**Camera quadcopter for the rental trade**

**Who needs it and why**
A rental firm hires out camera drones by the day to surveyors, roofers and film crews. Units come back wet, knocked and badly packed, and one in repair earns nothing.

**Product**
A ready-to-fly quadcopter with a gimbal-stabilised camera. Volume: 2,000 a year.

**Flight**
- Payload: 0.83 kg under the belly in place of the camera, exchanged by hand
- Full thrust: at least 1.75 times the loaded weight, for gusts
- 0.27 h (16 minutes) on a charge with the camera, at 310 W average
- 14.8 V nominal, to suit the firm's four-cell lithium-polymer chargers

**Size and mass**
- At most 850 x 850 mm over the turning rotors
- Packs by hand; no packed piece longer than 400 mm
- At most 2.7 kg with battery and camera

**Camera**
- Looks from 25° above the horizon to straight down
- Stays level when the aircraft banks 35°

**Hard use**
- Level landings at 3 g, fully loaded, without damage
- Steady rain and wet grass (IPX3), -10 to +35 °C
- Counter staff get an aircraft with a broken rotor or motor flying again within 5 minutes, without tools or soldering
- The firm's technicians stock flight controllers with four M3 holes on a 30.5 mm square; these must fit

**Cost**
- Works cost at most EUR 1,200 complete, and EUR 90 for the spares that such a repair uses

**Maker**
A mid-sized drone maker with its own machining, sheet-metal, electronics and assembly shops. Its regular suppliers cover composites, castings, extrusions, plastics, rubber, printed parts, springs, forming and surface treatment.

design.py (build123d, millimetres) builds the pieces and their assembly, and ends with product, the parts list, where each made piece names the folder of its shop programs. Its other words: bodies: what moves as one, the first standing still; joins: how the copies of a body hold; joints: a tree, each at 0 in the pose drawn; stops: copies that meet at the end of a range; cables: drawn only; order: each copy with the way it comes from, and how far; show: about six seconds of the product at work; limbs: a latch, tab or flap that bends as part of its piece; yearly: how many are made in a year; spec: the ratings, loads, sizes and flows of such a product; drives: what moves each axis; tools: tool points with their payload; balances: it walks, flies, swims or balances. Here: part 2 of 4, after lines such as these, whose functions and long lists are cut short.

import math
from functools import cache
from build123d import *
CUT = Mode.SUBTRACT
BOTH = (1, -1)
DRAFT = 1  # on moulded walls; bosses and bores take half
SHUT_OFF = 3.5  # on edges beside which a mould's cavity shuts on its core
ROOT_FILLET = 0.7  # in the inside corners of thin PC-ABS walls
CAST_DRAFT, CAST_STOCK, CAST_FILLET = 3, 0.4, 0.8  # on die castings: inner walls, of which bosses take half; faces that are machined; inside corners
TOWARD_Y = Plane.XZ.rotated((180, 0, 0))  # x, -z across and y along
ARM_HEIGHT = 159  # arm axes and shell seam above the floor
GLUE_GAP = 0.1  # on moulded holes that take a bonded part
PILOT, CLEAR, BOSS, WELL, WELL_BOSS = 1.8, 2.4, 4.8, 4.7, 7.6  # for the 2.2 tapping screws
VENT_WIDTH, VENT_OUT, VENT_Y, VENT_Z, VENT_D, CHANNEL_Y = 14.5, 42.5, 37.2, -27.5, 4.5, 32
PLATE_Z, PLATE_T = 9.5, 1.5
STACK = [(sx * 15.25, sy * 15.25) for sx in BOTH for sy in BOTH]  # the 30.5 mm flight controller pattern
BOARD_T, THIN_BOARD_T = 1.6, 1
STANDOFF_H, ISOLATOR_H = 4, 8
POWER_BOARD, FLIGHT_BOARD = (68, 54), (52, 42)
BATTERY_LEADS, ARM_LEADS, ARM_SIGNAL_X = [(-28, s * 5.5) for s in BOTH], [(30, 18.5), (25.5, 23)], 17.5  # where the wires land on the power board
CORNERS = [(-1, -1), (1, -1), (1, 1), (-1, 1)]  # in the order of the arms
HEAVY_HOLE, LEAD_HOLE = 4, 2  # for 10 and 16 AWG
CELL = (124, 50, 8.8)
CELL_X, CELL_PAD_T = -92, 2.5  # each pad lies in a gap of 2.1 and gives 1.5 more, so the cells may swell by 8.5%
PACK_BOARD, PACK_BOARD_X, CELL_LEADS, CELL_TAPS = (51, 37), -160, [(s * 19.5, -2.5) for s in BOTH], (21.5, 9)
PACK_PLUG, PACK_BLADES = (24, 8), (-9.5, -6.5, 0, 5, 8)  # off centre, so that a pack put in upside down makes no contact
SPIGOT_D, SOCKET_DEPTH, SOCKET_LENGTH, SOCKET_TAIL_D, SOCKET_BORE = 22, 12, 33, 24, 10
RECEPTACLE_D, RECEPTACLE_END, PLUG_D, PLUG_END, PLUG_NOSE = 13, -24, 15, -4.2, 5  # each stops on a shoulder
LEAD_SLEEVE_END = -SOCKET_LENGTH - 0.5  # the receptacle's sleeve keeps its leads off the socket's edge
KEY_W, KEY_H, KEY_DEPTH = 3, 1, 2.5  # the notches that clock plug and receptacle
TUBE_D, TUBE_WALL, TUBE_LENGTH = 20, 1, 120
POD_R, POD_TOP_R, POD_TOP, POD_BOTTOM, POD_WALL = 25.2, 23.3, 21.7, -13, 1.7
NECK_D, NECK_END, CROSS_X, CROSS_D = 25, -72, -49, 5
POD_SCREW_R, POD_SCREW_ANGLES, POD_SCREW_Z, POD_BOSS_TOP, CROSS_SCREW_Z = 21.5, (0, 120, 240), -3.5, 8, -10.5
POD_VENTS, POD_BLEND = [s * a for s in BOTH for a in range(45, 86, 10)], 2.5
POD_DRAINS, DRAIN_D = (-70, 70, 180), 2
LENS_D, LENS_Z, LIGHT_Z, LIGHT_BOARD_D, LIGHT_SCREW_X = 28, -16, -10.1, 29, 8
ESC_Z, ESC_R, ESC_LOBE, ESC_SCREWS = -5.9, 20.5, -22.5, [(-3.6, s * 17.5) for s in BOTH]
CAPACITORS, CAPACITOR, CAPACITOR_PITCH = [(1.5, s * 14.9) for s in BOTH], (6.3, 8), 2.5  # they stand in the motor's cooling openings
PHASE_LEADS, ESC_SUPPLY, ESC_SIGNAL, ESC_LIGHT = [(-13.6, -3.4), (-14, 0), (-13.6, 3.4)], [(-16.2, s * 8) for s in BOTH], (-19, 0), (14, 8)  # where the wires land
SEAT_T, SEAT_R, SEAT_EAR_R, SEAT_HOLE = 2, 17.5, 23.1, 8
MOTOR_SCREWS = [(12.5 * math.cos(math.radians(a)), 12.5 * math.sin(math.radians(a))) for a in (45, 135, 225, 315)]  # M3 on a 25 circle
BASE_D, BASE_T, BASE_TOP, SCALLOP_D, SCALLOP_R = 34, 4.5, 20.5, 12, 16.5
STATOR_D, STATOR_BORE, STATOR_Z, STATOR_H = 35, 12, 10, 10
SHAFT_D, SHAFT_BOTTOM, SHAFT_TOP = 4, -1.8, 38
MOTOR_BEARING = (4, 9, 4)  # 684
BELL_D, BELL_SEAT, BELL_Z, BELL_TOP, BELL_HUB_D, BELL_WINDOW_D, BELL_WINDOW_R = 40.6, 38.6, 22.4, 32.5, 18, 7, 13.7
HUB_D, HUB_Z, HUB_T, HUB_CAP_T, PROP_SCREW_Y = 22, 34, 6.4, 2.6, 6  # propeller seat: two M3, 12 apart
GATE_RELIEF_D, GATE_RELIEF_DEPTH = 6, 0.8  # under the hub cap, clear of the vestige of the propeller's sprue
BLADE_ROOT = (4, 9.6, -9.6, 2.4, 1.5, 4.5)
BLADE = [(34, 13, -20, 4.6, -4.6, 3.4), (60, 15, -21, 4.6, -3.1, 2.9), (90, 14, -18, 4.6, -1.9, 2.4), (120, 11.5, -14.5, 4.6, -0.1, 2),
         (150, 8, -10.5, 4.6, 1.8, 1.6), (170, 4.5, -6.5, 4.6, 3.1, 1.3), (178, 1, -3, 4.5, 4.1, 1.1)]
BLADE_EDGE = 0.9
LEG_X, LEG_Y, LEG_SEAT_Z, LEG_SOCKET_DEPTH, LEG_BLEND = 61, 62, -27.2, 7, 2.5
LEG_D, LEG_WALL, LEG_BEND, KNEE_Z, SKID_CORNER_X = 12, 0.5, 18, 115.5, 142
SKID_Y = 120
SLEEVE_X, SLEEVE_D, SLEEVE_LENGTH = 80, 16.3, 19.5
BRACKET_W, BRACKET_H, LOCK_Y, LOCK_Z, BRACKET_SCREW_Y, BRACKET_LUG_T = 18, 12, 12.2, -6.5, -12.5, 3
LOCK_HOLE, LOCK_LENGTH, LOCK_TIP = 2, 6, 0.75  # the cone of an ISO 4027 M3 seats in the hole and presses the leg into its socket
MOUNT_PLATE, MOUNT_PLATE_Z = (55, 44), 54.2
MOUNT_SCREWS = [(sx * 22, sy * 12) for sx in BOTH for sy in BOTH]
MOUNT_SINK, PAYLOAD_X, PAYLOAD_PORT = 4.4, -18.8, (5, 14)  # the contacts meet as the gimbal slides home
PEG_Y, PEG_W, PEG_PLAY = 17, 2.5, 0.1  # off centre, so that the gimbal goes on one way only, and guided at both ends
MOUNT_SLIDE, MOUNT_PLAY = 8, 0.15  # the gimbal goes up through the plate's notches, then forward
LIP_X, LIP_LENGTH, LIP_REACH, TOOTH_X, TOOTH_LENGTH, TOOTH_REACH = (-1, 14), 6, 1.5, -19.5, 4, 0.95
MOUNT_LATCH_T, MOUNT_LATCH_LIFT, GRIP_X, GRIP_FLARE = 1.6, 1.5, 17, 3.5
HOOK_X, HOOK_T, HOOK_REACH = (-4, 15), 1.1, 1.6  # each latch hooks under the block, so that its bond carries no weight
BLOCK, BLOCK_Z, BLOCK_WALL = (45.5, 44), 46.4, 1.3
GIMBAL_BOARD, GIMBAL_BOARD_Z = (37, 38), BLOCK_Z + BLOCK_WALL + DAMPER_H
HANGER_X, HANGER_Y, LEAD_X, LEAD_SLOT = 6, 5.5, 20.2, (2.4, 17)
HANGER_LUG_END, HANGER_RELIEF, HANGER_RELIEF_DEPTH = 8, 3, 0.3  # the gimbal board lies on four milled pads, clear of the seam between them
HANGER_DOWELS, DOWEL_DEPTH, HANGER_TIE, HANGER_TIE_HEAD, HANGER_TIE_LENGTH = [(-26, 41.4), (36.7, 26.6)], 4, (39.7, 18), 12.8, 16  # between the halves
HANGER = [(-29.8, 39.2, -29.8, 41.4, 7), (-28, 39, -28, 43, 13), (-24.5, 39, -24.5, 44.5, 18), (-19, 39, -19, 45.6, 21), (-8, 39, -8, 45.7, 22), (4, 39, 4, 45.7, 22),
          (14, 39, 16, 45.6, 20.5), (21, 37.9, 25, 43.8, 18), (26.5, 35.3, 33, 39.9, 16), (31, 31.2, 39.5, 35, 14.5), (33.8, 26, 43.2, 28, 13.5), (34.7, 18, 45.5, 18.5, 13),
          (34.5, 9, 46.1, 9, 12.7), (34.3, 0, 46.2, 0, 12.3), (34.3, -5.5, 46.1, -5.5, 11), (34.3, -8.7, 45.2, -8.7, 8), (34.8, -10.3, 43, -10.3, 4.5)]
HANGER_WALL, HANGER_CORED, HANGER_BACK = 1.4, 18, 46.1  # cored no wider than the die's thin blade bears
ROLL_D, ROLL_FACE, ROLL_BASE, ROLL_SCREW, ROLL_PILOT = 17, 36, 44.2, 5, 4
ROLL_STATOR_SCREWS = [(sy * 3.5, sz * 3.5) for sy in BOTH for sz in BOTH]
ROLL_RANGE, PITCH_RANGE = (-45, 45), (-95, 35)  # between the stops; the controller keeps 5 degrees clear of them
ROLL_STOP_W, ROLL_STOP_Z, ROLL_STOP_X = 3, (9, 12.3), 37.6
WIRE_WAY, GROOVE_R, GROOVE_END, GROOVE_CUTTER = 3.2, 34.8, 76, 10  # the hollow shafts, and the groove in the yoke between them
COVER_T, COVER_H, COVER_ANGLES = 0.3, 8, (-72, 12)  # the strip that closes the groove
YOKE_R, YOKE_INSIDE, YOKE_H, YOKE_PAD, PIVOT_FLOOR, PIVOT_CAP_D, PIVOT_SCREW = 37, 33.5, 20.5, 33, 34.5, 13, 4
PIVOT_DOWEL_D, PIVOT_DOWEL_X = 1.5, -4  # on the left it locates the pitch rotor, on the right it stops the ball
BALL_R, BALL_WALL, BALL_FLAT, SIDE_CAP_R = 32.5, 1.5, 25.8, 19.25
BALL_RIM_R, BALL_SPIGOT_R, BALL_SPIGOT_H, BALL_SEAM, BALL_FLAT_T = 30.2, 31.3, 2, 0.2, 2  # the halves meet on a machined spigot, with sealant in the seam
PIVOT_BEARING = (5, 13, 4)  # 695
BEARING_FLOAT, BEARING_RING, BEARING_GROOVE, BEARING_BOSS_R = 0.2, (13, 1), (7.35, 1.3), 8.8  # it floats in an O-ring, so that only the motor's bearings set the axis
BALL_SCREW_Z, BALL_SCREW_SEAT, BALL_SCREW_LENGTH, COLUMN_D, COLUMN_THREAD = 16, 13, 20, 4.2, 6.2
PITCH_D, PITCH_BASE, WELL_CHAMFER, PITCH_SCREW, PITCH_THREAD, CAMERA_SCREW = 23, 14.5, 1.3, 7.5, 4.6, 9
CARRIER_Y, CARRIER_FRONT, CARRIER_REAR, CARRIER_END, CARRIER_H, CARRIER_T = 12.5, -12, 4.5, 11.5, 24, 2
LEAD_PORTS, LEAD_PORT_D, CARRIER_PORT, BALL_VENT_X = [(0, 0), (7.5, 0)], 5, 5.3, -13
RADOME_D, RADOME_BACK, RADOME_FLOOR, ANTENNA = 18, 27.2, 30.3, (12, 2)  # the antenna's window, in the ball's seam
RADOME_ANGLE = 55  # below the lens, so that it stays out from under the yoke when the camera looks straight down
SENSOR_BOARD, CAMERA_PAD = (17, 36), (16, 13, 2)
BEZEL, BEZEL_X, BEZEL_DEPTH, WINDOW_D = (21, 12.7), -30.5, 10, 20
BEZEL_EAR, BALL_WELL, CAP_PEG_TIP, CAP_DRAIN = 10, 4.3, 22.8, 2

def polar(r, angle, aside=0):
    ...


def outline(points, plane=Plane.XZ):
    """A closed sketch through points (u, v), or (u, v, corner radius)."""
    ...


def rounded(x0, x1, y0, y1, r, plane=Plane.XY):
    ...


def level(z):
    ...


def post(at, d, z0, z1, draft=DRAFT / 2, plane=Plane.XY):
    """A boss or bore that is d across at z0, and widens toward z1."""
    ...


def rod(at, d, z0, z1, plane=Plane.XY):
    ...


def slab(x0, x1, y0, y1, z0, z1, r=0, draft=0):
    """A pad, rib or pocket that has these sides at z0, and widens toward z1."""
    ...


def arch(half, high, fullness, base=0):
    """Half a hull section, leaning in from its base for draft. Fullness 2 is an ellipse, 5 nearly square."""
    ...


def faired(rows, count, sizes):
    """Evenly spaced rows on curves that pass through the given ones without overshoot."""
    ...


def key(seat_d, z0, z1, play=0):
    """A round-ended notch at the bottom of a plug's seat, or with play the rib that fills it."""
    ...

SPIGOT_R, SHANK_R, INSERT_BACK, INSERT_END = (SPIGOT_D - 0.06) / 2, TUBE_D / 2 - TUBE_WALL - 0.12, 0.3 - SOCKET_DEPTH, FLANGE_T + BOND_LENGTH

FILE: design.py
# ---- Pod

POD_SCREWS = [polar(POD_SCREW_R, a) for a in POD_SCREW_ANGLES]
LIGHT_SCREWS = [(s * LIGHT_SCREW_X, 0) for s in BOTH]


def pod_can(side, inset):
    """The round part of a pod half, inset from its skin."""
    r, floor = POD_R - inset, POD_BOTTOM + inset
    if side > 0:
        points = [(0, 0), (r, 0), (r - 0.2, 6, 60), (POD_TOP_R - inset, POD_TOP + inset, 0.8), (0, POD_TOP + inset)]
    else:
        points = [(0, 0), (r, 0), (r - 0.2, -5.5 + 0.4 * inset, 2), (18.5 - 0.45 * inset, floor, 2), (0, floor)]
    with BuildPart() as can:
        revolve(outline(points), Axis.Z)
    return can.part


def pod_neck(side, r, end, edge=0):
    with BuildPart() as neck:
        revolve(outline([(end, 0), (end, r, edge) if edge else (end, r), (-15, r), (-15, 0)], Plane.XY), Axis.X, side * 180)
    return neck.part


def pod_skin(side):
    """Can and neck, blended."""
    with BuildPart() as body:
        add([pod_can(side, 0), pod_neck(side, NECK_D / 2, NECK_END, 1.2)])
        if side > 0:
            on_neck = lambda p: abs(math.hypot(p.Y, p.Z) - NECK_D / 2) < 0.01 and p.Z > 0.5 and math.hypot(p.X, p.Y) < POD_R + 0.1
            fillet([edge for edge in body.edges() if on_neck(edge @ 0.5)], POD_BLEND)
    return body.part


def rotor_clearance():
    return post((0, 0), BELL_D + 1.2, POD_BOSS_TOP, POD_TOP + 1, DRAFT)


def pod_ribs():
    """Over each screw boss a rib runs on up the wall, and widens as it rises."""
    d = BOSS - 0.2 + 2 * POD_BOSS_TOP * math.tan(math.radians(DRAFT / 2))
    return [post(p, d, POD_BOSS_TOP, POD_TOP + 1, SHUT_OFF) for p in POD_SCREWS]


def make_pod_top():
    with BuildPart() as room:
        add([pod_can(1, POD_WALL), pod_neck(1, TUBE_D / 2 + 0.05, NECK_END - 1)])
        add([post(p, BOSS - 0.2, 0, POD_BOSS_TOP) for p in POD_SCREWS] + pod_ribs(), mode=CUT)
    with BuildPart() as pod:
        add(pod_skin(1))
        add([room.part, rotor_clearance()], mode=CUT)
        add(post((CROSS_X, 0), CROSS_D - 0.45, CROSS_SCREW_Z + 1.3, 11))  # passes through the tube
        add([rod(p, PILOT, -1, POD_BOSS_TOP - 1.2) for p in POD_SCREWS] + [rod((CROSS_X, 0), PILOT, -11, -1.8)], mode=CUT)
    return pod.part


def make_pod_bottom():
    with BuildPart() as room:
        add([pod_can(-1, POD_WALL), pod_neck(-1, TUBE_D / 2 + 0.05, NECK_END - 1)])
        add([post(p, WELL_BOSS - 0.4, -SEAT_T, POD_BOTTOM) for p in POD_SCREWS] + [post(p, BOSS - 0.2, ESC_Z, POD_BOTTOM) for p in ESC_SCREWS], mode=CUT)
        add(rod((CROSS_X, 0), CROSS_D - 0.1, CROSS_SCREW_Z + 1.3, -11), mode=CUT)
    with BuildPart() as pod:
        add(pod_skin(-1))
        add(room.part, mode=CUT)
        add(rod((0, 0), LENS_D + 0.1, POD_BOTTOM - 1, POD_BOTTOM + 2), mode=CUT)
        add([post(p, WELL - 0.2, POD_SCREW_Z, -14) for p in POD_SCREWS] + [rod((CROSS_X, 0), WELL - 0.3, CROSS_SCREW_Z, -14)], mode=CUT)
        add([rod(p, CLEAR, -11, 0) for p in POD_SCREWS + [(CROSS_X, 0)]] + [rod(p, PILOT, ESC_Z + 1, ESC_Z - 5.5) for p in ESC_SCREWS], mode=CUT)
        add([Rot(0, 0, a) * slab(19.6, 23, -0.8, 0.8, -4, -14, 0.7) for a in POD_VENTS], mode=CUT)
        add([Rot(0, 0, a) * slab(15.6, 17.4, -DRAIN_D, DRAIN_D, -9, -14, 0.7) for a in POD_DRAINS], mode=CUT)  # at the floor's lowest
    return pod.part


def make_lens():
    r, seat = LENS_D / 2, POD_BOTTOM + POD_WALL
    with BuildPart() as lens:
        revolve(outline([(0, LENS_Z), (11.3, LENS_Z, 2), (r - 0.05, POD_BOTTOM), (r, seat), (r + 1.3, seat), (r + 1.3, LIGHT_Z), (r - 1.2, LIGHT_Z),
                         (r - 1.3, POD_BOTTOM + 0.5), (10.7, LENS_Z + 1.2, 1), (0, LENS_Z + 1.2)]), Axis.Z)
        add([post(p, BOSS - 0.6, LIGHT_Z, LENS_Z + 1) for p in LIGHT_SCREWS])
        add([rod(p, 1.55, LIGHT_Z + 1, LENS_Z + 1.4) for p in LIGHT_SCREWS], mode=CUT)
        add(rod((0, 0), DRAIN_D, LENS_Z - 1, LENS_Z + 2), mode=CUT)  # drain
    return lens.part


def make_motor_seat():
    """Carries the motor, and spreads its and the controller's heat."""
    with BuildPart() as seat:
        with BuildSketch():
            Circle(SEAT_R)
            with PolarLocations(0, len(POD_SCREW_ANGLES)):
                add(rounded(10, SEAT_EAR_R - 0.4, -4.5, 4.5, 1.5))
            with PolarLocations(POD_SCREW_R + 2, len(POD_SCREW_ANGLES)):
                SlotCenterToCenter(4, CLEAR, mode=CUT)
            add([rounded(-25, -11.5, -5, 5, 2), rounded(-25, -14, -12, 12, 0)], mode=CUT)  # for the wires
            with Locations(*[(x, y + math.copysign(3, y)) for x, y in CAPACITORS]):
                SlotCenterToCenter(6, CAPACITOR[0] + 1.2, rotation=90, mode=CUT)
            Circle(SEAT_HOLE / 2, mode=CUT)
            with Locations(*MOTOR_SCREWS):
                Circle(1.6, mode=CUT)
        extrude(amount=SEAT_T)
    return seat.part


# ---- Motor and propeller, on the pod's frame

BASE_OUTSIDE = [(STATOR_BORE / 2 - 0.43, BASE_TOP), (STATOR_BORE / 2 - 0.03, BASE_TOP - 0.4), (STATOR_BORE / 2 - 0.03, STATOR_Z), (7, STATOR_Z), (7, BASE_T),
                (BASE_D / 2 - 0.5, BASE_T), (BASE_D / 2, BASE_T - 0.5), (BASE_D / 2, 0)]
BASE_BORE = 8


def bearing_seat(mouth, way):
    r, depth = (MOTOR_BEARING[1] - 0.01) / 2, MOTOR_BEARING[2]  # N7
    return [(r + 0.3, mouth), (r, mouth + way * 0.3), (r, mouth + way * depth), (BASE_BORE / 2, mouth + way * depth)]


def make_motor_base():
    with BuildPart() as base:
        revolve(outline(BASE_OUTSIDE + bearing_seat(0, 1) + bearing_seat(BASE_TOP, -1)[::-1]), Axis.Z)
        with PolarLocations(SCALLOP_R, 4):
            Cylinder(SCALLOP_D / 2, 12, mode=CUT)  # cooling openings; the phase leads leave by one
        add([rod(p, 3, -1, BASE_T + 1) for p in MOTOR_SCREWS], mode=CUT)
    return base.part


CLIP_GROOVE = (3.2, 0.65)  # DIN 6799


def make_motor_shaft():
    r, groove, width = SHAFT_D / 2, CLIP_GROOVE[0] / 2, CLIP_GROOVE[1]
    with BuildPart() as shaft:
        revolve(outline([(0, SHAFT_BOTTOM), (r - 0.3, SHAFT_BOTTOM), (r, SHAFT_BOTTOM + 0.3), (r, -width), (groove, -width), (groove, 0), (r, 0),
                         (r, SHAFT_TOP - 0.4), (r - 0.4, SHAFT_TOP), (0, SHAFT_TOP)]), Axis.Z)
    return shaft.part


BELL_BORE = SHAFT_D - 0.02
BELL_UPPER = [(BELL_HUB_D / 2 - 0.4, BELL_TOP), (BELL_HUB_D / 2, BELL_TOP - 0.4), (BELL_HUB_D / 2, BELL_Z + 2.4), (BELL_D / 2, BELL_Z + 1.2), (BELL_D / 2, BELL_Z)]
BELL_SPIGOT = [(BELL_SEAT / 2 - 0.33, BASE_TOP), (BELL_SEAT / 2 - 0.03, BASE_TOP + 0.3), (BELL_SEAT / 2 - 0.03, BELL_Z), (BELL_D / 2, BELL_Z)]
BELL_RECESS = (2.7, 18)
PROP_SCREWS = [(0, s * PROP_SCREW_Y) for s in BOTH]


def make_motor_bell():
    hub, rim = BELL_RECESS
    with BuildPart() as bell:
        revolve(outline([(BELL_BORE / 2, BELL_TOP), *BELL_UPPER, *BELL_SPIGOT[-2::-1], (rim, BASE_TOP), (rim, BELL_Z), (hub, BELL_Z), (hub, BASE_TOP), (BELL_BORE / 2, BASE_TOP)]), Axis.Z)
        add([rod(polar(BELL_WINDOW_R, a), BELL_WINDOW_D, BASE_TOP, BELL_TOP) for a in range(0, 360, 60)], mode=CUT)
        add([rod(p, 3, BELL_Z - 1, BELL_TOP + 1) for p in PROP_SCREWS], mode=CUT)
    return bell.part


def make_rain_cap():
    """Turns with the rotor and throws the water clear of the pod."""
    outside = [(0, HUB_Z), (11.3, HUB_Z, 0.8), (11.7, 30, 1), (17, 27.4, 20), (22, 25.7, 6), (24.6, 23.5), (24.7, 22.7)]
    inside = [(23.4, 22.7), (21.3, 24.6, 4), (16.5, 26.3, 20), (10.4, 29.2, 2), (10.1, BELL_TOP), (0, BELL_TOP)]
    with BuildPart() as cap:
        revolve(outline(outside + inside), Axis.Z)
        add([rod(p, 3.2, 31, 35) for p in PROP_SCREWS] + [rod((0, 0), SHAFT_D + 0.1, 31, 35)], mode=CUT)
    return cap.part


def blade_section(r, lead, trail, lead_z, trail_z, thickness):
    """A flat-bottomed aerofoil with blunt edges."""
    edge = BLADE_EDGE / 2
    spot = lambda f, up: (r, lead + f * (trail - lead), lead_z + f * (trail_z - lead_z) + up)
    crown = thickness - BLADE_EDGE
    back = Edge.make_bezier(spot(0, edge), spot(0.1, edge + 1.75 * crown), spot(0.6, edge + 0.8 * crown), spot(1, edge))
    corners = [spot(1, edge), spot(1, -edge), spot(0, -edge), spot(0, edge)]
    return Wire([back, *(Edge.make_line(a, b) for a, b in zip(corners, corners[1:]))])


BLADE_STATIONS = faired(BLADE, 19, 3)


def make_propeller_ccw():
    with BuildPart() as propeller:
        add(post((0, 0), HUB_D - 0.2, HUB_T, 0, DRAFT))
        with PolarLocations(0, 2):
            add(Solid.make_loft([blade_section(*BLADE_ROOT), blade_section(*BLADE[0])], ruled=True))
            add(Solid.make_loft([blade_section(*row) for row in BLADE_STATIONS]))
        add([post(p, 3.2, HUB_T + 1, -1) for p in PROP_SCREWS] + [post((0, 0), SHAFT_D + 0.05, SHAFT_TOP - HUB_Z + 0.4, -1)], mode=CUT)
        add([slab(s * 4.2, s * 7.4, -3.6, 3.6, HUB_T - 2, -1, 1.5, DRAFT) for s in BOTH], mode=CUT)  # coring
    return propeller.part


def make_propeller_cw():
    with BuildPart() as propeller:
        add(make_propeller_ccw())
        mirror(about=Plane.XZ, mode=Mode.REPLACE)
    return propeller.part


HUB_CAP = [(HUB_D / 2 - 0.5, HUB_CAP_T), (HUB_D / 2 - 0.1, HUB_CAP_T - 0.4), (HUB_D / 2 - 0.1, 0)]


def make_hub_cap():
    with BuildPart() as cap:
        revolve(outline([(0, HUB_CAP_T), *HUB_CAP, (0, 0)]), Axis.Z)
        add(rod((0, 0), GATE_RELIEF_D, -1, GATE_RELIEF_DEPTH), mode=CUT)
        with Locations(*[(x, y, HUB_CAP_T) for x, y in PROP_SCREWS]):
            CounterSinkHole(1.6, 3.36, counter_sink_angle=90)  # ISO 10642 M3
    return cap.part


# ---- Landing gear

LEG_TOP = ARM_HEIGHT + LEG_SEAT_Z + LEG_SOCKET_DEPTH
LEG_LOCK_Z = ARM_HEIGHT + LEG_SEAT_Z + LOCK_Z
LEG_HALF = [(LEG_X, LEG_Y, LEG_TOP), (LEG_X, LEG_Y, KNEE_Z), (SKID_CORNER_X, SKID_Y, SLEEVE_D / 2)]
LEG_CORNERS = LEG_HALF + [(-x, y, z) for x, y, z in LEG_HALF[::-1]]


def make_landing_frame():
    with BuildPart() as frame:
        with BuildLine() as path:
            FilletPolyline(*LEG_CORNERS, radius=LEG_BEND)
        with BuildSketch(Plane(LEG_CORNERS[0], z_dir=(0, 0, -1))):
            Circle(LEG_D / 2)
            Circle(LEG_D / 2 - LEG_WALL, mode=CUT)
        sweep(path=path.wire())
        add([rod((s * LEG_X, LEG_LOCK_Z), LOCK_HOLE, -LEG_Y, -LEG_Y - LEG_D, Plane.XZ) for s in BOTH], mode=CUT)  # for the lock screws
    return frame.part


LEDGE_Z = -2.2


def make_leg_bracket(drilled=True):
    """Outboard is +y. The lock screw sits under a ledge, between two ribs."""
    half, face = BRACKET_W / 2 - 0.2, 10
    with BuildPart() as bracket:
        add(slab(-half, half, -half, face, -BRACKET_H, 0, 4.5, DRAFT))
        add(slab(-4, 4, BRACKET_SCREW_Y - 4, 0, -BRACKET_LUG_T, 0, 3.9, DRAFT))
        extrude(outline([(9, LEDGE_Z + 0.8), (LOCK_Y - 0.4, LEDGE_Z + 0.8), (LOCK_Y + 1.1, LEDGE_Z - 0.8), (LOCK_Y + 1.1, LEDGE_Z - 1.6), (9, LEDGE_Z - 1.6)], Plane.YZ), 3.8, both=True)
        add(slab(-3.3, 3.3, 9, LOCK_Y, LOCK_Z - 3.2, LEDGE_Z - 1, 0, DRAFT / 2))  # two diameters of thread
        add([slab(s * 2.1, s * 3.1, 9, LOCK_Y + 0.7, LOCK_Z - 1.5, LEDGE_Z - 1, 0, DRAFT / 2) for s in BOTH])
        revolve(outline([(0, 1), (LEG_D / 2 + 0.04, 1), (LEG_D / 2 + 0.13, 3 - BRACKET_H), (LEG_D / 2 + 0.7, -BRACKET_H), (0, -BRACKET_H)]), Axis.Z, mode=CUT)
        add(rod((0, BRACKET_SCREW_Y), 3.1, 1, -4), mode=CUT)
        if drilled:
            add(rod((0, LOCK_Z), 3, 0, -LOCK_Y - 1, Plane.XZ), mode=CUT)
    return bracket.part


def make_skid_sleeve():
    end, grip, r = SLEEVE_LENGTH / 2, LEG_D / 2 - 0.15, SLEEVE_D / 2
    with BuildPart() as sleeve:
        revolve(outline([(grip, -end), (r - 1.2, -end), (r, 3 - end, 6), (r, end - 3, 6), (r - 1.2, end), (grip, end)]), Axis.Z)
    return sleeve.part


# ---- Gimbal

HANGER_SCREWS = [(sx * HANGER_X, sy * HANGER_Y) for sx in BOTH for sy in BOTH]
PEG_X = (BLOCK[0] / 2 - 1.15, BLOCK[0] / 2 - 0.1)


def lead_slot(z0, z1, r=0):
    return slab(LEAD_X - LEAD_SLOT[0] / 2, LEAD_X + LEAD_SLOT[0] / 2, -LEAD_SLOT[1] / 2, LEAD_SLOT[1] / 2, z0, z1, r)


def make_mount_plate():
    """The gimbal's rail. Its right edge ends in a step that stops one latch's tooth, its left edge in one that the other tooth drops behind."""
    edge, step, guide = MOUNT_PLATE[1] / 2, TOOTH_X + MOUNT_PLAY, PEG_W / 2 + PEG_PLAY
    entries = [(MOUNT_SLIDE - s * x, s) for x in LIP_X for s in BOTH]
    notches = [(x - LIP_LENGTH / 2 - 0.4, x + LIP_LENGTH / 2 + 0.4 if x < -step else 30, s, LIP_REACH) for x, s in entries]
    notches += [(-step, 30, 1, TOOTH_REACH), (-30, step, -1, TOOTH_REACH), (TOOTH_X + MOUNT_SLIDE - TOOTH_LENGTH - 0.4, TOOTH_X + MOUNT_SLIDE + 0.4, -1, TOOTH_REACH)]
    with BuildPart() as plate:
        with BuildSketch():
            RectangleRounded(*MOUNT_PLATE, 4)
            with Locations((PAYLOAD_X, 0)):
                RectangleRounded(*PAYLOAD_PORT, 1, mode=CUT)
            add([rounded(x0, x1, PEG_Y - guide, PEG_Y + guide, 0) for x0, x1 in ((-PEG_X[1] - 0.4, MOUNT_SLIDE - PEG_X[0] + 0.4), (PEG_X[0] - 0.4, 30))], mode=CUT)
            add([rounded(x0, x1, *sorted((s * (edge - depth - 0.1), s * 30)), 0) for x0, x1, s, depth in notches], mode=CUT)
        extrude(amount=PLATE_T)
        with Locations(*[Plane((*p, 0), z_dir=(0, 0, -1)).location for p in MOUNT_SCREWS]):
            CounterSinkHole(CLEAR / 2, MOUNT_SINK / 2, 2, 90)  # ISO 7050 ST2.2
    return plate.part


def hook_rebates(grow):
    """Where the latches hook under the block's two sides."""
    back, reach = -BLOCK[1] / 2 - MOUNT_PLAY, HOOK_REACH + GLUE_GAP + grow
    rebate = slab(HOOK_X[0] - GLUE_GAP - grow, HOOK_X[1] + GLUE_GAP + grow, back, back + reach, BLOCK_Z - 1, BLOCK_Z + HOOK_T + grow)
    return [rebate, Rot(0, 0, 180) * rebate]


def make_mount_block():
    """A tray for the dampers, from which the gimbal hangs."""
    x, y, floor = BLOCK[0] / 2, BLOCK[1] / 2, BLOCK_Z + BLOCK_WALL
    with BuildPart() as block:
        add(slab(-x, x, 0.15 - y, y - 0.15, BLOCK_Z, MOUNT_PLATE_Z, 5, DRAFT))
        add(slab(BLOCK_WALL - x, x - BLOCK_WALL, BLOCK_WALL + 0.15 - y, y - BLOCK_WALL - 0.15, floor, MOUNT_PLATE_Z + 1, 3.7, DRAFT).cut(*hook_rebates(BLOCK_WALL)), mode=CUT)
        add(hook_rebates(0), mode=CUT)
        add([slab(-10, 10, -9.5, 9.5, BLOCK_Z - 1, floor + 1, 2), lead_slot(BLOCK_Z - 1, floor + 0.5, 1)], mode=CUT)
        add([slab(s * PEG_X[0], s * PEG_X[1], PEG_Y - PEG_W / 2, PEG_Y + PEG_W / 2, MOUNT_PLATE_Z - 1, MOUNT_PLATE_Z + PLATE_T - 0.2, 0.5) for s in BOTH])
        add([slab(0.5 - x, PAYLOAD_X + 2, s * (PAYLOAD_PORT[1] / 2 + 0.05), s * (PAYLOAD_PORT[1] / 2 + 1), floor - 0.5, floor + 1.5) for s in BOTH])  # locate the payload plug
    return block.part


def grip_ramp(end, lift, y0, y1):
    """A wedge at one end of the latch, whose slope starts so far off the latch's back."""
    return Solid.extrude(outline([(end * GRIP_X, -1), (end * GRIP_X, lift), (end * (GRIP_X + 9), lift + 2 * GRIP_FLARE), (end * (GRIP_X + 9), -1)], Plane.XZ.offset(-y0)), (0, y1 - y0, 0))


def finger_rooms():
    leaning = slab(-GRIP_X - 8, GRIP_X + 8, BLOCK_Z - 1, MOUNT_PLATE_Z - 1.9, 2 * GRIP_FLARE, -1, 0, SHUT_OFF)
    return [grip_ramp(s, -0.2, BLOCK_Z - 2, MOUNT_PLATE_Z) & leaning for s in BOTH]


def make_mount_latch():
    """A ribbed grip, with z outward. Two stiff lips ride on the mount plate; the free end carries a tooth, and a finger under its flare lifts it by 1 mm with 4 N."""
    top, half, lip = MOUNT_PLATE_Z + PLATE_T + 1.25, BLOCK[0] / 2, MOUNT_PLATE_Z + PLATE_T + MOUNT_PLAY
    land = [(z, (z - BLOCK_Z) * math.tan(math.radians(DRAFT)) - 2 * MOUNT_PLAY) for z in (BLOCK_Z + 0.5, MOUNT_PLATE_Z - 0.5)]
    tooth = [(TOOTH_X, 0.5), (TOOTH_X, -TOOTH_REACH), (TOOTH_X - 0.6, -TOOTH_REACH), (TOOTH_X - TOOTH_LENGTH, 0), (TOOTH_X - TOOTH_LENGTH, 0.5)]
    face = outline([(3.5 - half, BLOCK_Z, 3), (half - 3.5, BLOCK_Z, 3), (half, top - 3), (half + 1, top), (-half - 1, top), (-half, top - 3)], Plane.XY)
    with BuildPart() as latch:
        extrude(face, MOUNT_LATCH_T, dir=(0, 0, 1))
        add([Solid.extrude(face, (0, 0, 10)) & grip_ramp(s, MOUNT_LATCH_T, BLOCK_Z - 1, MOUNT_PLATE_Z - 0.2) for s in BOTH])  # the flares
        add(finger_rooms(), mode=CUT)
        add([slab(4.8 * k - 1.7, 4.8 * k + 1.7, BLOCK_Z + 0.8, top - 0.6, MOUNT_LATCH_T + 0.8, 1, 0.6, 3) for k in (-2.5, -1.5, -0.5, 0.5, 1.5, 2.5)])
        extrude(outline(land + [(z, 0.5) for z, _ in land[::-1]], Plane.YZ.offset(LIP_X[0] - LIP_LENGTH / 2)), LIP_X[1] - LIP_X[0] + LIP_LENGTH, dir=(1, 0, 0))  # bonded land
        add(slab(*HOOK_X, BLOCK_Z, BLOCK_Z + HOOK_T, -HOOK_REACH, 0.5))
        add([slab(x - LIP_LENGTH / 2, x + LIP_LENGTH / 2, lip, top, -LIP_REACH, 0.5, 0.3) for x in LIP_X])
        extrude(outline(tooth, Plane.XZ.offset(-MOUNT_PLATE_Z - 0.1)), PLATE_T + 0.5, dir=(0, 1, 0))
    return latch.part


def hanger_body(inset):
    """The right half of the arm that curves down behind the ball, inset from its skin."""
    rows, sections = faired(HANGER, 33, 5), []
    rows = rows[3:-5] if inset else rows
    for k, (x0, z0, x1, z1, width) in enumerate(rows):
        across = Vector(x1 - x0, 0, z1 - z0)
        plane = Plane(((x0 + x1) / 2, 0, (z0 + z1) / 2), x_dir=across, z_dir=across.cross(Vector(0, 1, 0)))
        lean = 2 * DRAFT * ((k == len(rows) - 1) - (k == 0))  # on the end faces
        sections.append(plane.location * Rot(lean, 0, 0) * arch(across.length / 2 - inset, min(width, HANGER_CORED) - 1.4 * inset if inset else width, 4, -0.2))
    with BuildPart() as body:
        add(Solid.make_loft(sections))
        split(bisect_by=Plane.XZ, keep=Keep.BOTTOM)
        if inset:
            add(post((0, 0), 2 * (YOKE_R + 0.5 + inset), -1, 25, DRAFT, TOWARD_Y), mode=CUT)
    return body.part


def hanger_pockets():
    """The room that the yoke sweeps, the roll motor's seat, the notch whose end stops the yoke's lug, and the leads' slot."""
    with BuildPart() as seat:
        revolve(outline([(30, 0), (30, ROLL_D / 2 + 0.3), (ROLL_BASE - 1.3, ROLL_D / 2 + 0.3), (ROLL_BASE + 0.5, ROLL_D / 2 - 1.5), (ROLL_BASE + 0.5, 0)], Plane.XY), Axis.X)
        split(bisect_by=Plane((ROLL_BASE, ROLL_D / 2 - 1.5, 0), z_dir=(-1, -math.tan(math.radians(0.6 * DRAFT)), 0)))
    with BuildPart() as notch:
        add(Rot(-ROLL_RANGE[1], 0, 0) * slab(30, 40, -20, ROLL_STOP_W / 2 + 0.06, 0, 20))
        add(rod((0, 0), 2 * ROLL_STOP_Z[1] + 1.2, 31, 41, Plane.YZ), mode=Mode.INTERSECT)
        add(Plane.XZ * slab(32, YOKE_R + HANGER_WALL + 0.8, -20, 20, -12, 1, 0, DRAFT), mode=Mode.INTERSECT)
    slot = Plane.XZ * slab(LEAD_X - LEAD_SLOT[0] / 2, LEAD_X + LEAD_SLOT[0] / 2, 42, 47, -LEAD_SLOT[1] / 2, 1, 0, SHUT_OFF)
    return [Solid.make_sphere(YOKE_R + 0.5), seat.part, notch.part, slot]

@cache
def hanger_casting():
    """The right half as cast."""
    with BuildPart() as room:
        add(hanger_body(HANGER_WALL))
        add([Plane.XZ * slab(x - 6, x + 2.15, z - 2.15, z + 2.15, 1, -25, 2.1, DRAFT) for x, z in (HANGER_DOWELS[1], HANGER_TIE)], mode=CUT)
    with BuildPart() as hanger:
        add(hanger_body(0))
        for s in BOTH:  # lugs that reach up to the gimbal board
            add(Plane.XZ * slab(s * HANGER_X - 2.1, s * HANGER_X + 2.1, 44.8, GIMBAL_BOARD_Z + CAST_STOCK - 0.1, -HANGER_LUG_END, 0, 0, CAST_DRAFT / 2))
        add(room.part, mode=CUT)
        add(hanger_pockets(), mode=CUT)
    return hanger.part


def hanger_half(side, machined):
    """Two dowels, tight in the left half, and a screw from the right tie the halves. The pads are cut in one set-up with the dowels' holes, so that all four lie in one plane."""
    with BuildPart() as hanger:
        add(hanger_casting())
        if side < 0:
            mirror(about=Plane.XZ, mode=Mode.REPLACE)
        if machined:
            add([slab(-12, 12, -12, 12, GIMBAL_BOARD_Z, 55), slab(-12, 12, -HANGER_RELIEF, HANGER_RELIEF, GIMBAL_BOARD_Z - HANGER_RELIEF_DEPTH, 55)], mode=CUT)
            add([rod((x, y), 2, 43, 53) for x, y in HANGER_SCREWS if y * side > 0], mode=CUT)
            add([rod(p, 2 + side * 0.02, 0, -side * DOWEL_DEPTH, Plane.XZ) for p in HANGER_DOWELS], mode=CUT)
            with Locations(*[Plane((HANGER_BACK, y, z), z_dir=(1, 0, 0)).location for y, z in ROLL_STATOR_SCREWS if y * side > 0]):
                CounterSinkHole(1.1, 2.24, 3, 90)  # ISO 10642 M2
            if side > 0:
                with Locations(Plane((HANGER_TIE[0], HANGER_TIE_HEAD, HANGER_TIE[1]), z_dir=(0, 1, 0)).location):
                    CounterSinkHole(1.1, 2.24, 14, 90)
            else:
                add(rod(HANGER_TIE, 2, 0, 5.5, Plane.XZ), mode=CUT)
    return hanger.part


def make_hanger_right(machined=True):
    return hanger_half(1, machined)


def make_hanger_left(machined=True):
    return hanger_half(-1, machined)


YOKE_HUB, YOKE_PAD_D, PIVOT_BORE = YOKE_INSIDE + 0.16, 10.4, PIVOT_BEARING[0] + 0.02
PIVOT_SCREWS, PIVOT_SINK = [(0, s * PIVOT_SCREW) for s in BOTH], 3  # ISO 7046 M1.6


def yoke_recess(side):
    """The pivot cap's seat."""
    r = PIVOT_CAP_D / 2 + 0.03
    with BuildPart() as recess:
        revolve(outline([(0, side * PIVOT_FLOOR), (r, side * PIVOT_FLOOR), (r, side * 35.4), (r + 2, side * 37.4), (r + 2, side * 80), (0, side * 80)], Plane.XY), Axis.Y)
    return recess.part


def make_yoke(machined=True):
    half = YOKE_H / 2
    flare = half * math.tan(math.radians(2))
    waist = lambda r: [(r + flare, -half - 1), (r, 0), (r + flare, half + 1)]
    throat = lambda r: outline(waist(r) + [(-u, z) for u, z in waist(r)[::-1]], Plane.YZ)
    with BuildPart() as inside:
        revolve(outline([(0, -half - 1), *waist(YOKE_INSIDE), (0, half + 1)]), Axis.Z)
        extrude(throat(YOKE_INSIDE), 20, dir=(-1, 0, 0))
        add([rod((0, 0), YOKE_PAD_D, s * (YOKE_PAD if machined else YOKE_PAD - 1), s * 36, Plane.XZ) for s in BOTH], mode=CUT)
        if not machined:  # the pads are cast with draft and stock
            extrude(throat(YOKE_PAD - 0.35), 6, both=True)
    with BuildPart() as yoke:
        with BuildSketch(Plane.XZ):
            with Locations((20, 0)):
                SlotCenterToCenter(40, YOKE_H)
        extrude(amount=40, both=True)
        Sphere(YOKE_R, rotation=(0, 0, 180), mode=Mode.INTERSECT)
        add([inside.part, yoke_recess(1), yoke_recess(-1), slab(ROLL_FACE, 40, -12, 12, -12, 12)], mode=CUT)
        add(slab(YOKE_INSIDE + 0.45, ROLL_STOP_X, -ROLL_STOP_W / 2, ROLL_STOP_W / 2, *ROLL_STOP_Z[::-1], 0, DRAFT))  # the roll stop
        if machined:
            with BuildSketch():
                SlotArc(Edge.make_circle(GROOVE_R - GROOVE_CUTTER / 2, start_angle=-GROOVE_END, end_angle=0), GROOVE_CUTTER)
            extrude(amount=WIRE_WAY / 2, both=True, mode=CUT)
            add([rod((0, 0), ROLL_PILOT, 30, 40, Plane.YZ), rod((0, 0), PIVOT_BORE, -30, -40, Plane.XZ)], mode=CUT)
            with Locations(*[Plane((YOKE_HUB, 0, s * ROLL_SCREW), z_dir=(-1, 0, 0)).location for s in BOTH]):
                CounterSinkHole(1.1, 2.24, 4, 90)  # ISO 10642 M2
            with Locations(*[Plane.XZ.location * Pos(*p, PIVOT_FLOOR) for p in PIVOT_SCREWS]):
                CounterSinkHole(0.85, PIVOT_SINK / 2, 3, 90)
            add([rod(p, 1.6, -30, -40, Plane.XZ) for p in PIVOT_SCREWS], mode=CUT)
            add([rod((PIVOT_DOWEL_X, 0), PIVOT_DOWEL_D - s * 0.02, s * 30, s * 40, Plane.XZ) for s in BOTH], mode=CUT)
    return yoke.part


def make_lead_cover():
    """Bonded over the yoke's groove before the ball goes in, so that the lead's slack is drawn through a closed duct."""
    start, end = COVER_ANGLES
    with BuildPart() as cover:
        revolve(Rot(0, 0, start) * rounded(YOKE_INSIDE - COVER_T, YOKE_INSIDE, -COVER_H / 2, COVER_H / 2, 0, Plane.XZ), Axis.Z, end - start)
    return cover.part


PIVOT_PIN_R = (PIVOT_BEARING[0] - 0.02) / 2  # it slides into the floating bearing by hand, and leaves it free along the axis
PIVOT_PIN = [(PIVOT_PIN_R - 0.5, BALL_FLAT - PIVOT_FLOOR), (PIVOT_PIN_R, BALL_FLAT - PIVOT_FLOOR + 0.8), (PIVOT_PIN_R, 0), (5.6, 0), (5.6, 1.4)]
PIVOT_CAP_H, PIVOT_CAP_BORE, PIVOT_CAP_DEPTH = 3.1, 11.4, 1.6
PIVOT_CAP = [(0, PIVOT_CAP_H), (2, PIVOT_CAP_H), (4.5, PIVOT_CAP_H - 0.2), (PIVOT_CAP_D / 2, PIVOT_CAP_H - 0.7), (PIVOT_CAP_D / 2, 0)]


def make_pivot_pin():
    """Its flange is screwed flat on the yoke, and carries the ball's stop."""
    top = PIVOT_PIN[-1][1]
    with BuildPart() as pin:
        revolve(outline([(0, PIVOT_PIN[0][1]), *PIVOT_PIN, (0, top)]), Axis.Z)
        with Locations(*[(*p, top) for p in PIVOT_SCREWS]):
            CounterSinkHole(0.85, PIVOT_SINK / 2, top + 0.5, 90)
        add(rod((PIVOT_DOWEL_X, 0), PIVOT_DOWEL_D - 0.02, -1, top + 1), mode=CUT)
    return pin.part


def make_pivot_cap():
    with BuildPart() as cap:
        revolve(outline(PIVOT_CAP + [(PIVOT_CAP_BORE / 2, 0), (PIVOT_CAP_BORE / 2, PIVOT_CAP_DEPTH), (0, PIVOT_CAP_DEPTH)]), Axis.Z)
    return cap.part


def bezel_body(grow, x0, x1):
    """An oval that narrows toward the front."""
    ovals = [Plane.YZ.offset(x) * Wire.make_ellipse(*(a + grow + (x - BEZEL_X) * math.tan(math.radians(DRAFT)) for a in BEZEL)) for x in (x0, x1)]
    return Solid.make_loft(ovals, ruled=True)


def ball_notch(across, high, start):
    """Half an oval that runs outward along x, and on through the spigot."""
    with BuildSketch(Plane.YZ.offset(start)) as shape:
        Ellipse(across, high)
        Polygon((-across, 0), (-across - 1, -high - 1), (across + 1, -high - 1), (across, 0), align=None)
    return Solid.extrude(shape.sketch.face(), (BALL_R, 0, 0))


def ball_notches(side):
    """Where a half takes the bezel and the radome, each with room for its sealant."""
    radome = RADOME_D / 2 + 2 * GLUE_GAP
    return [Rot(0, 0, 180) * ball_notch(BEZEL[1] + 0.22, BEZEL[0] + 0.22, -BEZEL_BACK), Rot(0, 0, side * (180 - RADOME_ANGLE)) * ball_notch(radome, radome, RADOME_BACK - 2)]


def ball_room(grow):
    """The inside of a half, grown into its walls; the wall thickens toward the seam."""
    r, flat, rim = BALL_R - BALL_WALL + grow, BALL_FLAT - BALL_FLAT_T + grow, BALL_RIM_R + grow
    lean = math.tan(math.radians(CAST_DRAFT))
    with BuildPart() as room:
        Sphere(r, arc_size1=0, arc_size2=math.degrees(math.asin(flat / r)), align=None)
        add(post((0, 0), 2 * (rim - BALL_R * lean), BALL_R, 0, CAST_DRAFT), mode=Mode.INTERSECT)
        add(post((0, 0), 2 * rim, 0, -5, CAST_DRAFT))
    return room.part


BALL_SCREWS = [(0, s * BALL_SCREW_Z) for s in BOTH]
PITCH_SCREWS = [(0, s * PITCH_SCREW) for s in BOTH]
BEZEL_BACK, BEARING_TOP, MOTOR_WELL_R = BEZEL_X + BEZEL_DEPTH, BALL_FLAT + PIVOT_BEARING[2], PITCH_D / 2 + 0.5
REBATE_R, MOTOR_SEAT_D, POCKET_R, POCKET_RELIEF = BALL_SPIGOT_R + 0.02, PITCH_D + 0.03, PIVOT_BEARING[1] / 2 + BEARING_FLOAT, 1.2
BALL_LEAD_IN, POCKET_LEAD_IN = 0.3, (0.3, 0.5)
BEARING_RING_Z = (BALL_FLAT + BEARING_TOP) / 2


def ball_wells(grow):
    return [post(p, BALL_WELL + 2 * grow, BALL_SCREW_SEAT - grow, BALL_R, CAST_DRAFT / 2) for p in BALL_SCREWS]


def motor_well(grow, floor):
    return post((0, 0), 2 * (MOTOR_WELL_R + grow), floor, BALL_R, CAST_DRAFT)


def ball_casting(side):
    """The left (-1) or right (1) half as cast, with z outward."""
    seam, joint = BALL_SEAM / 2 - CAST_STOCK, -side * BALL_SPIGOT_H - CAST_STOCK
    root = lambda part, z: part.edges().filter_by(GeomType.CIRCLE).filter_by_position(Axis.Z, z - 0.01, z + 0.01).sort_by(SortBy.RADIUS)[0]
    with BuildPart() as room:
        add(ball_room(0))
        if side < 0:
            add(motor_well(BALL_WALL, CARRIER_Y), mode=CUT)
            fillet(root(room, BALL_FLAT - BALL_FLAT_T), CAST_FILLET)
        add([post(p, COLUMN_D, joint, BALL_SCREW_SEAT, CAST_DRAFT / 2) for p in BALL_SCREWS] + ball_wells(1.2), mode=CUT)
        add(slab(BEZEL_BACK + 0.15, BEZEL_BACK + 1.55, -BEZEL_EAR / 2, BEZEL_EAR / 2, 18, BALL_FLAT, 0, CAST_DRAFT / 2), mode=CUT)  # backs the bezel
    with BuildPart() as half:
        Sphere(BALL_R, arc_size1=0, arc_size2=math.degrees(math.asin(BALL_FLAT / BALL_R)), align=None)
        add(post((0, 0), 2 * BALL_R, 0, seam, CAST_DRAFT))
        if side > 0:
            add([post((0, 0), 2 * (BALL_SPIGOT_R + CAST_STOCK), joint, seam, CAST_DRAFT), post((0, 0), 2 * BEARING_BOSS_R, BEARING_TOP, BALL_FLAT, CAST_DRAFT)])
            fillet(root(half, BALL_FLAT), CAST_FILLET)
        add([room.part, *ball_wells(0), *ball_notches(side)], mode=CUT)
        if side > 0:
            add([post((0, 0), 2 * (POCKET_R - CAST_STOCK - 0.2), BALL_FLAT + CAST_STOCK, BEARING_TOP + 1, CAST_DRAFT), post((0, 0), 2 * (POCKET_R - POCKET_RELIEF), BALL_FLAT - 0.5, BALL_FLAT + 1, CAST_DRAFT)], mode=CUT)
        else:
            add(motor_well(0, PITCH_BASE + CAST_STOCK), mode=CUT)
            chamfer(root(half, PITCH_BASE + CAST_STOCK), WELL_CHAMFER)  # the motor's pilot is cut in it, and keeps the rest as its lead-in
            add(post((0, 0), 2 * (BALL_SPIGOT_R - CAST_STOCK), joint, seam - 1, CAST_DRAFT), mode=CUT)
    return half.part


def make_ball_half_left():
    """The pitch motor stands on a pilot in its well, outside the sealed room, and the camera's carrier is clamped to the well's floor.

    The two halves are the heat sink: 110 cm2 give 7 K/W in still air and 2.3 in flight, and pad and carrier add 8 K. With 3.5 W, and 0.1 W in the
    pitch motor, the camera is at 68 C on the ground on a 35 C day and at 51 C in flight, or 56 C with the motor at its rating.
    """
    seam = BALL_SEAM / 2
    rebate = [(REBATE_R + BALL_LEAD_IN, seam), (REBATE_R, seam + BALL_LEAD_IN), (REBATE_R, BALL_SPIGOT_H)]
    with BuildPart() as half:
        add(ball_casting(-1))
        revolve(outline([(0, -1), (BALL_R + 1, -1), (BALL_R + 1, seam), *rebate, (0, BALL_SPIGOT_H)]), Axis.Z, mode=CUT)
        add(rod((0, 0), MOTOR_SEAT_D, PITCH_BASE, BALL_FLAT), mode=CUT)
        add([rod(p, LEAD_PORT_D, CARRIER_Y - 1, PITCH_BASE + 1) for p in LEAD_PORTS] + [rod(p, 2.2, CARRIER_Y - 1, PITCH_BASE + 1) for p in PITCH_SCREWS], mode=CUT)
        add([rod(p, d, 0, BALL_SPIGOT_H + depth) for p in BALL_SCREWS for d, depth in ((2, COLUMN_THREAD), (1.6, COLUMN_THREAD + 1))], mode=CUT)
    return half.part


def make_ball_half_right():
    """The transmitter lies on the inside of its flat, and the far bearing in a blind pocket outside."""
    groove_r, groove_w = BEARING_GROOVE
    spigot = [(BALL_SPIGOT_R - BALL_LEAD_IN, -BALL_SPIGOT_H), (BALL_SPIGOT_R, BALL_LEAD_IN - BALL_SPIGOT_H), (BALL_SPIGOT_R, BALL_SEAM / 2), (BALL_R + 1, BALL_SEAM / 2)]
    pocket = [(POCKET_R + POCKET_LEAD_IN[0], BEARING_TOP), (POCKET_R, BEARING_TOP - POCKET_LEAD_IN[1]), (POCKET_R, BALL_FLAT)]
    with BuildPart() as half:
        add(ball_casting(1))
        revolve(outline([(0, -BALL_SPIGOT_H), *spigot, (BALL_R + 1, -5), (0, -5)]), Axis.Z, mode=CUT)
        revolve(outline([(0, BEARING_TOP), *pocket, (0, BALL_FLAT)]), Axis.Z, mode=CUT)
        add(rod((0, 0), 2 * groove_r, BEARING_RING_Z - groove_w / 2, BEARING_RING_Z + groove_w / 2), mode=CUT)
        add([rod(p, 2.2, -5, BALL_SCREW_SEAT + 1) for p in BALL_SCREWS] + [rod((BALL_VENT_X, 0), VENT_D + GLUE_GAP, BALL_FLAT - BALL_FLAT_T - 1, BALL_FLAT + 1)], mode=CUT)
    return half.part


def make_radome():
    """Lets the video antenna see out of the metal ball at every pitch."""
    r = RADOME_D / 2
    with BuildPart() as radome:
        add(post((0, 0), RADOME_D, BALL_R, RADOME_BACK, DRAFT))
        Sphere(BALL_R, mode=Mode.INTERSECT)
        add(rod((0, 0), RADOME_D + 2.6, RADOME_BACK, RADOME_BACK + 1))
        add(post((0, 0), 2 * (r - 1.4), RADOME_FLOOR, RADOME_BACK - 1, DRAFT), mode=CUT)
    return radome.part


def side_cap(side, hole):
    """Its two pegs are pushed into the wells of the ball's half. What runs in at the pivot leaves by a notch, low at the front."""
    with BuildPart() as pegs:
        add([post(p, BALL_WELL + 0.08, BALL_SCREW_SEAT, BALL_R, CAST_DRAFT / 2) for p in BALL_SCREWS])
        split(bisect_by=level(CAP_PEG_TIP))
        chamfer(pegs.edges().group_by(Axis.Z)[0], 0.3)
        add([post(p, 2.6, BALL_FLAT + 0.2, CAP_PEG_TIP - 1) for p in BALL_SCREWS], mode=CUT)
        Sphere(BALL_R - 0.3, mode=Mode.INTERSECT)
    with BuildPart() as cap:
        Sphere(BALL_R, arc_size1=math.degrees(math.asin(BALL_FLAT / BALL_R)), align=None)
        Cylinder(SIDE_CAP_R, 70, mode=Mode.INTERSECT)
        Sphere(BALL_R - 1.1, mode=CUT)
        Cylinder(hole / 2, 70, mode=CUT)
        add(cap_drain(side), mode=CUT)
        add(pegs.part)
    return cap.part


def cap_drain(side):
    return Rot(0, 0, side * 120) * slab(SIDE_CAP_R - 3, SIDE_CAP_R + 30, -CAP_DRAIN / 2, CAP_DRAIN / 2, BALL_FLAT + 0.5, BALL_FLAT - 1, 0, 3)


def make_side_cap():
    return side_cap(-1, 12.2)


def make_stop_cap():
    """The right side's cap. The pivot's dowel runs in its notch, and stops the ball at either end."""
    up, down, r = 180 - PITCH_RANGE[1], 180 - PITCH_RANGE[0], PIVOT_DOWEL_D / 2
    notch = outline([polar(0, up, -r), polar(9, up, -r), polar(9, (up + down) / 2), polar(9, down, r), polar(0, down, r)], level(BALL_FLAT))
    with BuildPart() as cap:
        add(side_cap(1, PIVOT_BEARING[0] + 1))
        add(Solid.extrude(notch, (0, 0, 10)) & rod((0, 0), 2 * (r - PIVOT_DOWEL_X) + 1, 0, 40), mode=CUT)
    return cap.part


def make_bezel():
    with BuildPart() as room:
        add(bezel_body(-1.3, BEZEL_X + 2.4, BEZEL_BACK + 1))
        fillet(room.faces().sort_by(Axis.X)[0].edges(), ROOT_FILLET)
    with BuildPart() as bezel:
        add(bezel_body(1.3, BEZEL_BACK - 2.4, BEZEL_BACK) & slab(-30, 0, -30, 30, -BEZEL_EAR / 2, BEZEL_EAR / 2))  # two ears, which the ball's halves shut in
        Sphere(BALL_R - BALL_WALL, mode=Mode.INTERSECT)
        add(bezel_body(0, BEZEL_X, BEZEL_BACK))
        add(room.part, mode=CUT)
        add([rod((0, 0), WINDOW_D + 0.4, BEZEL_X - 1, BEZEL_X + 1, Plane.YZ), rod((0, 0), WINDOW_D - 4, BEZEL_X, BEZEL_X + 3, Plane.YZ)], mode=CUT)
    return bezel.part


def make_camera_carrier():
    """An angle that holds camera and sensor board, and leads the camera's 2 W through heat paste into the left half at 2.6 K/W."""
    y, t = CARRIER_Y, CARRIER_T
    angle = [(CARRIER_FRONT, CARRIER_END), (CARRIER_FRONT, -y, 2 * t), (CARRIER_REAR, -y), (CARRIER_REAR, t - y), (CARRIER_FRONT + t, t - y, t), (CARRIER_FRONT + t, CARRIER_END)]
    with BuildPart() as carrier:
        extrude(outline(angle, Plane.XY), CARRIER_H / 2, both=True)
        add([rod(p, 2.2, 0, y + 1, Plane.XZ) for p in PITCH_SCREWS] + [rod((0, 0), CARRIER_PORT, 0, y + 1, Plane.XZ)], mode=CUT)
        add([rod((0, s * CAMERA_SCREW), 2.2, -13, -9, Plane.YZ) for s in BOTH], mode=CUT)
    return carrier.part



def bare_board(shape, thickness, *holes):
    """holes: (diameter, places)."""
    with BuildPart() as board:
        with BuildSketch():
            add(shape)
            for d, places in holes:
                with Locations(*places):
                    Circle(d / 2, mode=CUT)
        extrude(amount=thickness)
    return board.part


def card(size, corner=3):
    return rounded(-size[0] / 2, size[0] / 2, -size[1] / 2, size[1] / 2, corner)


def make_power_board():
    return bare_board(card(POWER_BOARD, 5), BOARD_T, (3.2, STACK), (HEAVY_HOLE, BATTERY_LEADS), (LEAD_HOLE, [(sx * x, sy * y) for sx, sy in CORNERS for x, y in ARM_LEADS]))


def make_flight_controller():
    return bare_board(card(FLIGHT_BOARD, 6), BOARD_T, (3.2, STACK))


def make_battery_board():
    return bare_board(card(PACK_BOARD, 5), BOARD_T, (HEAVY_HOLE, CELL_LEADS), (LEAD_HOLE, [(x, 0) for x in PACK_BLADES]))


def make_gimbal_board():
    with BuildSketch() as shape:
        add(card(GIMBAL_BOARD))
        add(rounded(-25, PAYLOAD_X + PAYLOAD_PORT[0] / 2 + 1, -PAYLOAD_PORT[1] / 2 - 1.5, PAYLOAD_PORT[1] / 2 + 1.5, 1), mode=CUT)
    return bare_board(shape.sketch, THIN_BOARD_T, (2.2, HANGER_SCREWS))


def make_sensor_board():
    return bare_board(card(SENSOR_BOARD, 1.5), THIN_BOARD_T, (2.2, [(0, s * CAMERA_SCREW) for s in BOTH]))


def make_light_board():
    return bare_board(Face(Wire.make_circle(LIGHT_BOARD_D / 2)), THIN_BOARD_T, (CLEAR, LIGHT_SCREWS))


def make_speed_controller():
    with BuildSketch() as shape:
        Circle(ESC_R)
        add(rounded(ESC_LOBE, 0, -5, 5, 1))
        with Locations(*POD_SCREWS):
            Circle(WELL_BOSS / 2 + 0.3, mode=CUT)
        fillet([v for v in shape.vertices() if abs(math.hypot(v.X, v.Y) - ESC_R) < 0.01], 0.6)
    capacitor_leads = [(x + s * CAPACITOR_PITCH / 2, y) for x, y in CAPACITORS for s in BOTH]
    return bare_board(shape.sketch, BOARD_T, (CLEAR, ESC_SCREWS), (LEAD_HOLE, PHASE_LEADS + ESC_SUPPLY), (0.8, capacitor_leads))



def make_stator():
    """Twelve wound teeth."""
    with BuildPart() as stator:
        with BuildSketch(level(STATOR_Z)):
            Circle(STATOR_D / 2)
            Circle(STATOR_D / 2 - 1.3, mode=CUT)
            with PolarLocations(STATOR_D / 2, 12, 15):
                Rectangle(4, 1.8, mode=CUT)
            with PolarLocations(12.4, 12):
                Rectangle(9, 2.4)
            Circle(8.6)
            Circle(STATOR_BORE / 2, mode=CUT)
        extrude(amount=STATOR_H)
        with PolarLocations(0, 12):
            add(Solid.extrude(rounded(-2.3, 2.3, STATOR_Z - 1.8, STATOR_Z + STATOR_H + 1.8, 2, Plane.YZ.offset(9.2)), (6.6, 0, 0)))
    return stator.part


def make_magnet_ring():
    """Fourteen magnets bonded in a steel ring."""
    with BuildPart() as ring:
        with BuildSketch(level(STATOR_Z)):
            Circle(BELL_SEAT / 2 + 0.5)
            Circle(STATOR_D / 2 + 0.3, mode=CUT)
            with PolarLocations(BELL_SEAT / 2 - 0.7, 14):
                Rectangle(2, 1.6, mode=CUT)
        extrude(amount=STATOR_H)
        revolve(rounded(BELL_SEAT / 2, BELL_D / 2, STATOR_Z - 1, BELL_Z, 0, Plane.XZ), Axis.Z)
    return ring.part


def make_inner_ring(bore, outside, width):
    with BuildPart() as ring:
        revolve(rounded(bore / 2, bore / 2 + 0.16 * (outside - bore), 0, width, 0, Plane.XZ), Axis.Z)
    return ring.part


def make_outer_ring(bore, outside, width):
    a, b, c = bore / 2 + 0.16 * (outside - bore) + 0.1, outside / 2 - 0.16 * (outside - bore), outside / 2
    end = [(a, 0.2), (b, 0.2), (b, 0), (c - 0.3, 0), (c, 0.3)]
    with BuildPart() as ring:
        revolve(outline(end + [(r, width - z) for r, z in end[::-1]]), Axis.Z)
    return ring.part


def make_screw(kind, d, length, head, high):
    """A pan, button, countersunk, tapping or cone-point set screw, with its recess."""
    r, tip = d / 2, {"tapping": (0.8 * d, 0.2), "set": ((d - LOCK_TIP) / 2, LOCK_TIP / 2)}.get(kind, (0.12 * d, 0.38 * d))
    shank = [(0, -length), (tip[1], -length), (r, tip[0] - length)]
    crown = {"countersunk": [(r, -high), (head / 2, 0), (0, 0)], "set": [(r, 0), (0, 0)],
             "button": [(r, 0), (head / 2, 0), (head / 2, 0.2 * high), (0.38 * head, 0.7 * high), (0.2 * head, high), (0, high)]}
    top = 0 if kind in ("countersunk", "set") else high
    with BuildPart() as screw:
        revolve(outline(shank + crown.get(kind, [(r, 0), (head / 2, 0), (head / 2, 0.5 * high), (0.33 * head, high), (0, high)])), Axis.Z)
        with BuildSketch(level(top)):
            if kind in ("pan", "tapping"):
                Rectangle(d, 0.25 * d)
                Rectangle(0.25 * d, d)
            else:
                RegularPolygon(0.25 * d if kind == "set" else 0.32 * d, 6, major_radius=False)
        extrude(amount=-0.6 * high, mode=CUT)
    return screw.part


def make_clip():
    with BuildPart() as clip:
        with BuildSketch():
            Circle(3.5)
            Circle(CLIP_GROOVE[0] / 2, mode=CUT)
            add(outline([(0, 1.4), (4, 1.5), (4, -1.5), (0, -1.4)], Plane.XY), mode=CUT)
        extrude(amount=0.6)
    return clip.part


def make_dowel(d, length):
    with BuildPart() as pin:
        Cylinder(d / 2, length, align=(Align.CENTER, Align.CENTER, Align.MIN))
        chamfer(pin.edges().filter_by(GeomType.CIRCLE), 0.1 * d)
    return pin.part


def make_oring(bore, cord):
    with BuildPart() as ring:
        Torus((bore + cord) / 2, cord / 2)
    return ring.part


def unit(bodies, holes=()):
    """The outside of a bought unit."""
    with BuildPart() as shape:
        add(bodies)
        if holes:
            add(holes, mode=CUT)
    return shape.part


def make_arm_plug():
    bodies = [rod((0, 0), PLUG_D - 0.06, INSERT_BACK, PLUG_END), key(PLUG_D, INSERT_BACK, INSERT_BACK + KEY_DEPTH - 0.2, 0.03), rod((0, 0), 9, INSERT_BACK - PLUG_NOSE, INSERT_BACK)]
    return unit(bodies, [slab(-1, 1, 3.6, 5, INSERT_BACK - PLUG_NOSE - 1, INSERT_BACK)])


def make_arm_receptacle():
    """The plug's nose stops short of its floor, so that the collar's force goes through the flange alone."""
    mouth = rod((0, 0), 9.1, -SOCKET_DEPTH, -SOCKET_DEPTH - PLUG_NOSE) - slab(-0.9, 0.9, 3.7, 5, -20, -11)
    sleeve = rod((0, 0), SOCKET_BORE - 0.3, LEAD_SLEEVE_END, RECEPTACLE_END)
    return unit([rod((0, 0), RECEPTACLE_D - 0.06, RECEPTACLE_END, -SOCKET_DEPTH), sleeve, key(RECEPTACLE_D, 0.2 - SOCKET_DEPTH - KEY_DEPTH, -SOCKET_DEPTH, 0.03)], [mouth])


def make_thermal_pad():
    return unit([slab(-5.5, 5.5, -11, 11, 0, 3, 1)], [rod((0, 0), SEAT_HOLE, -1, 4)])


def make_capacitor():
    return unit([rod((0, 0), CAPACITOR[0], 0, CAPACITOR[1]), *(rod((s * CAPACITOR_PITCH / 2, 0), 0.6, -BOARD_T - 0.8, 0) for s in BOTH)])


def make_standoff():
    return unit([rod((0, 0), 4.2, 0, STANDOFF_H)], [rod((0, 0), 3, -1, STANDOFF_H + 1)])


def make_isolator():
    return unit([rod((0, 0), 6.5, 0, ISOLATOR_H), rod((0, 0), 3, -5, 0)], [rod((0, 0), 3, ISOLATOR_H - 4.5, ISOLATOR_H)])


def make_cell():
    length, width, high = CELL
    return unit([Solid.extrude(rounded(-width / 2, width / 2, 0, high, 2, Plane.YZ.offset(-length / 2)), (length, 0, 0))])


def make_cell_pad():
    return unit([slab(-55, 55, -19, 19, 0, CELL_PAD_T)])
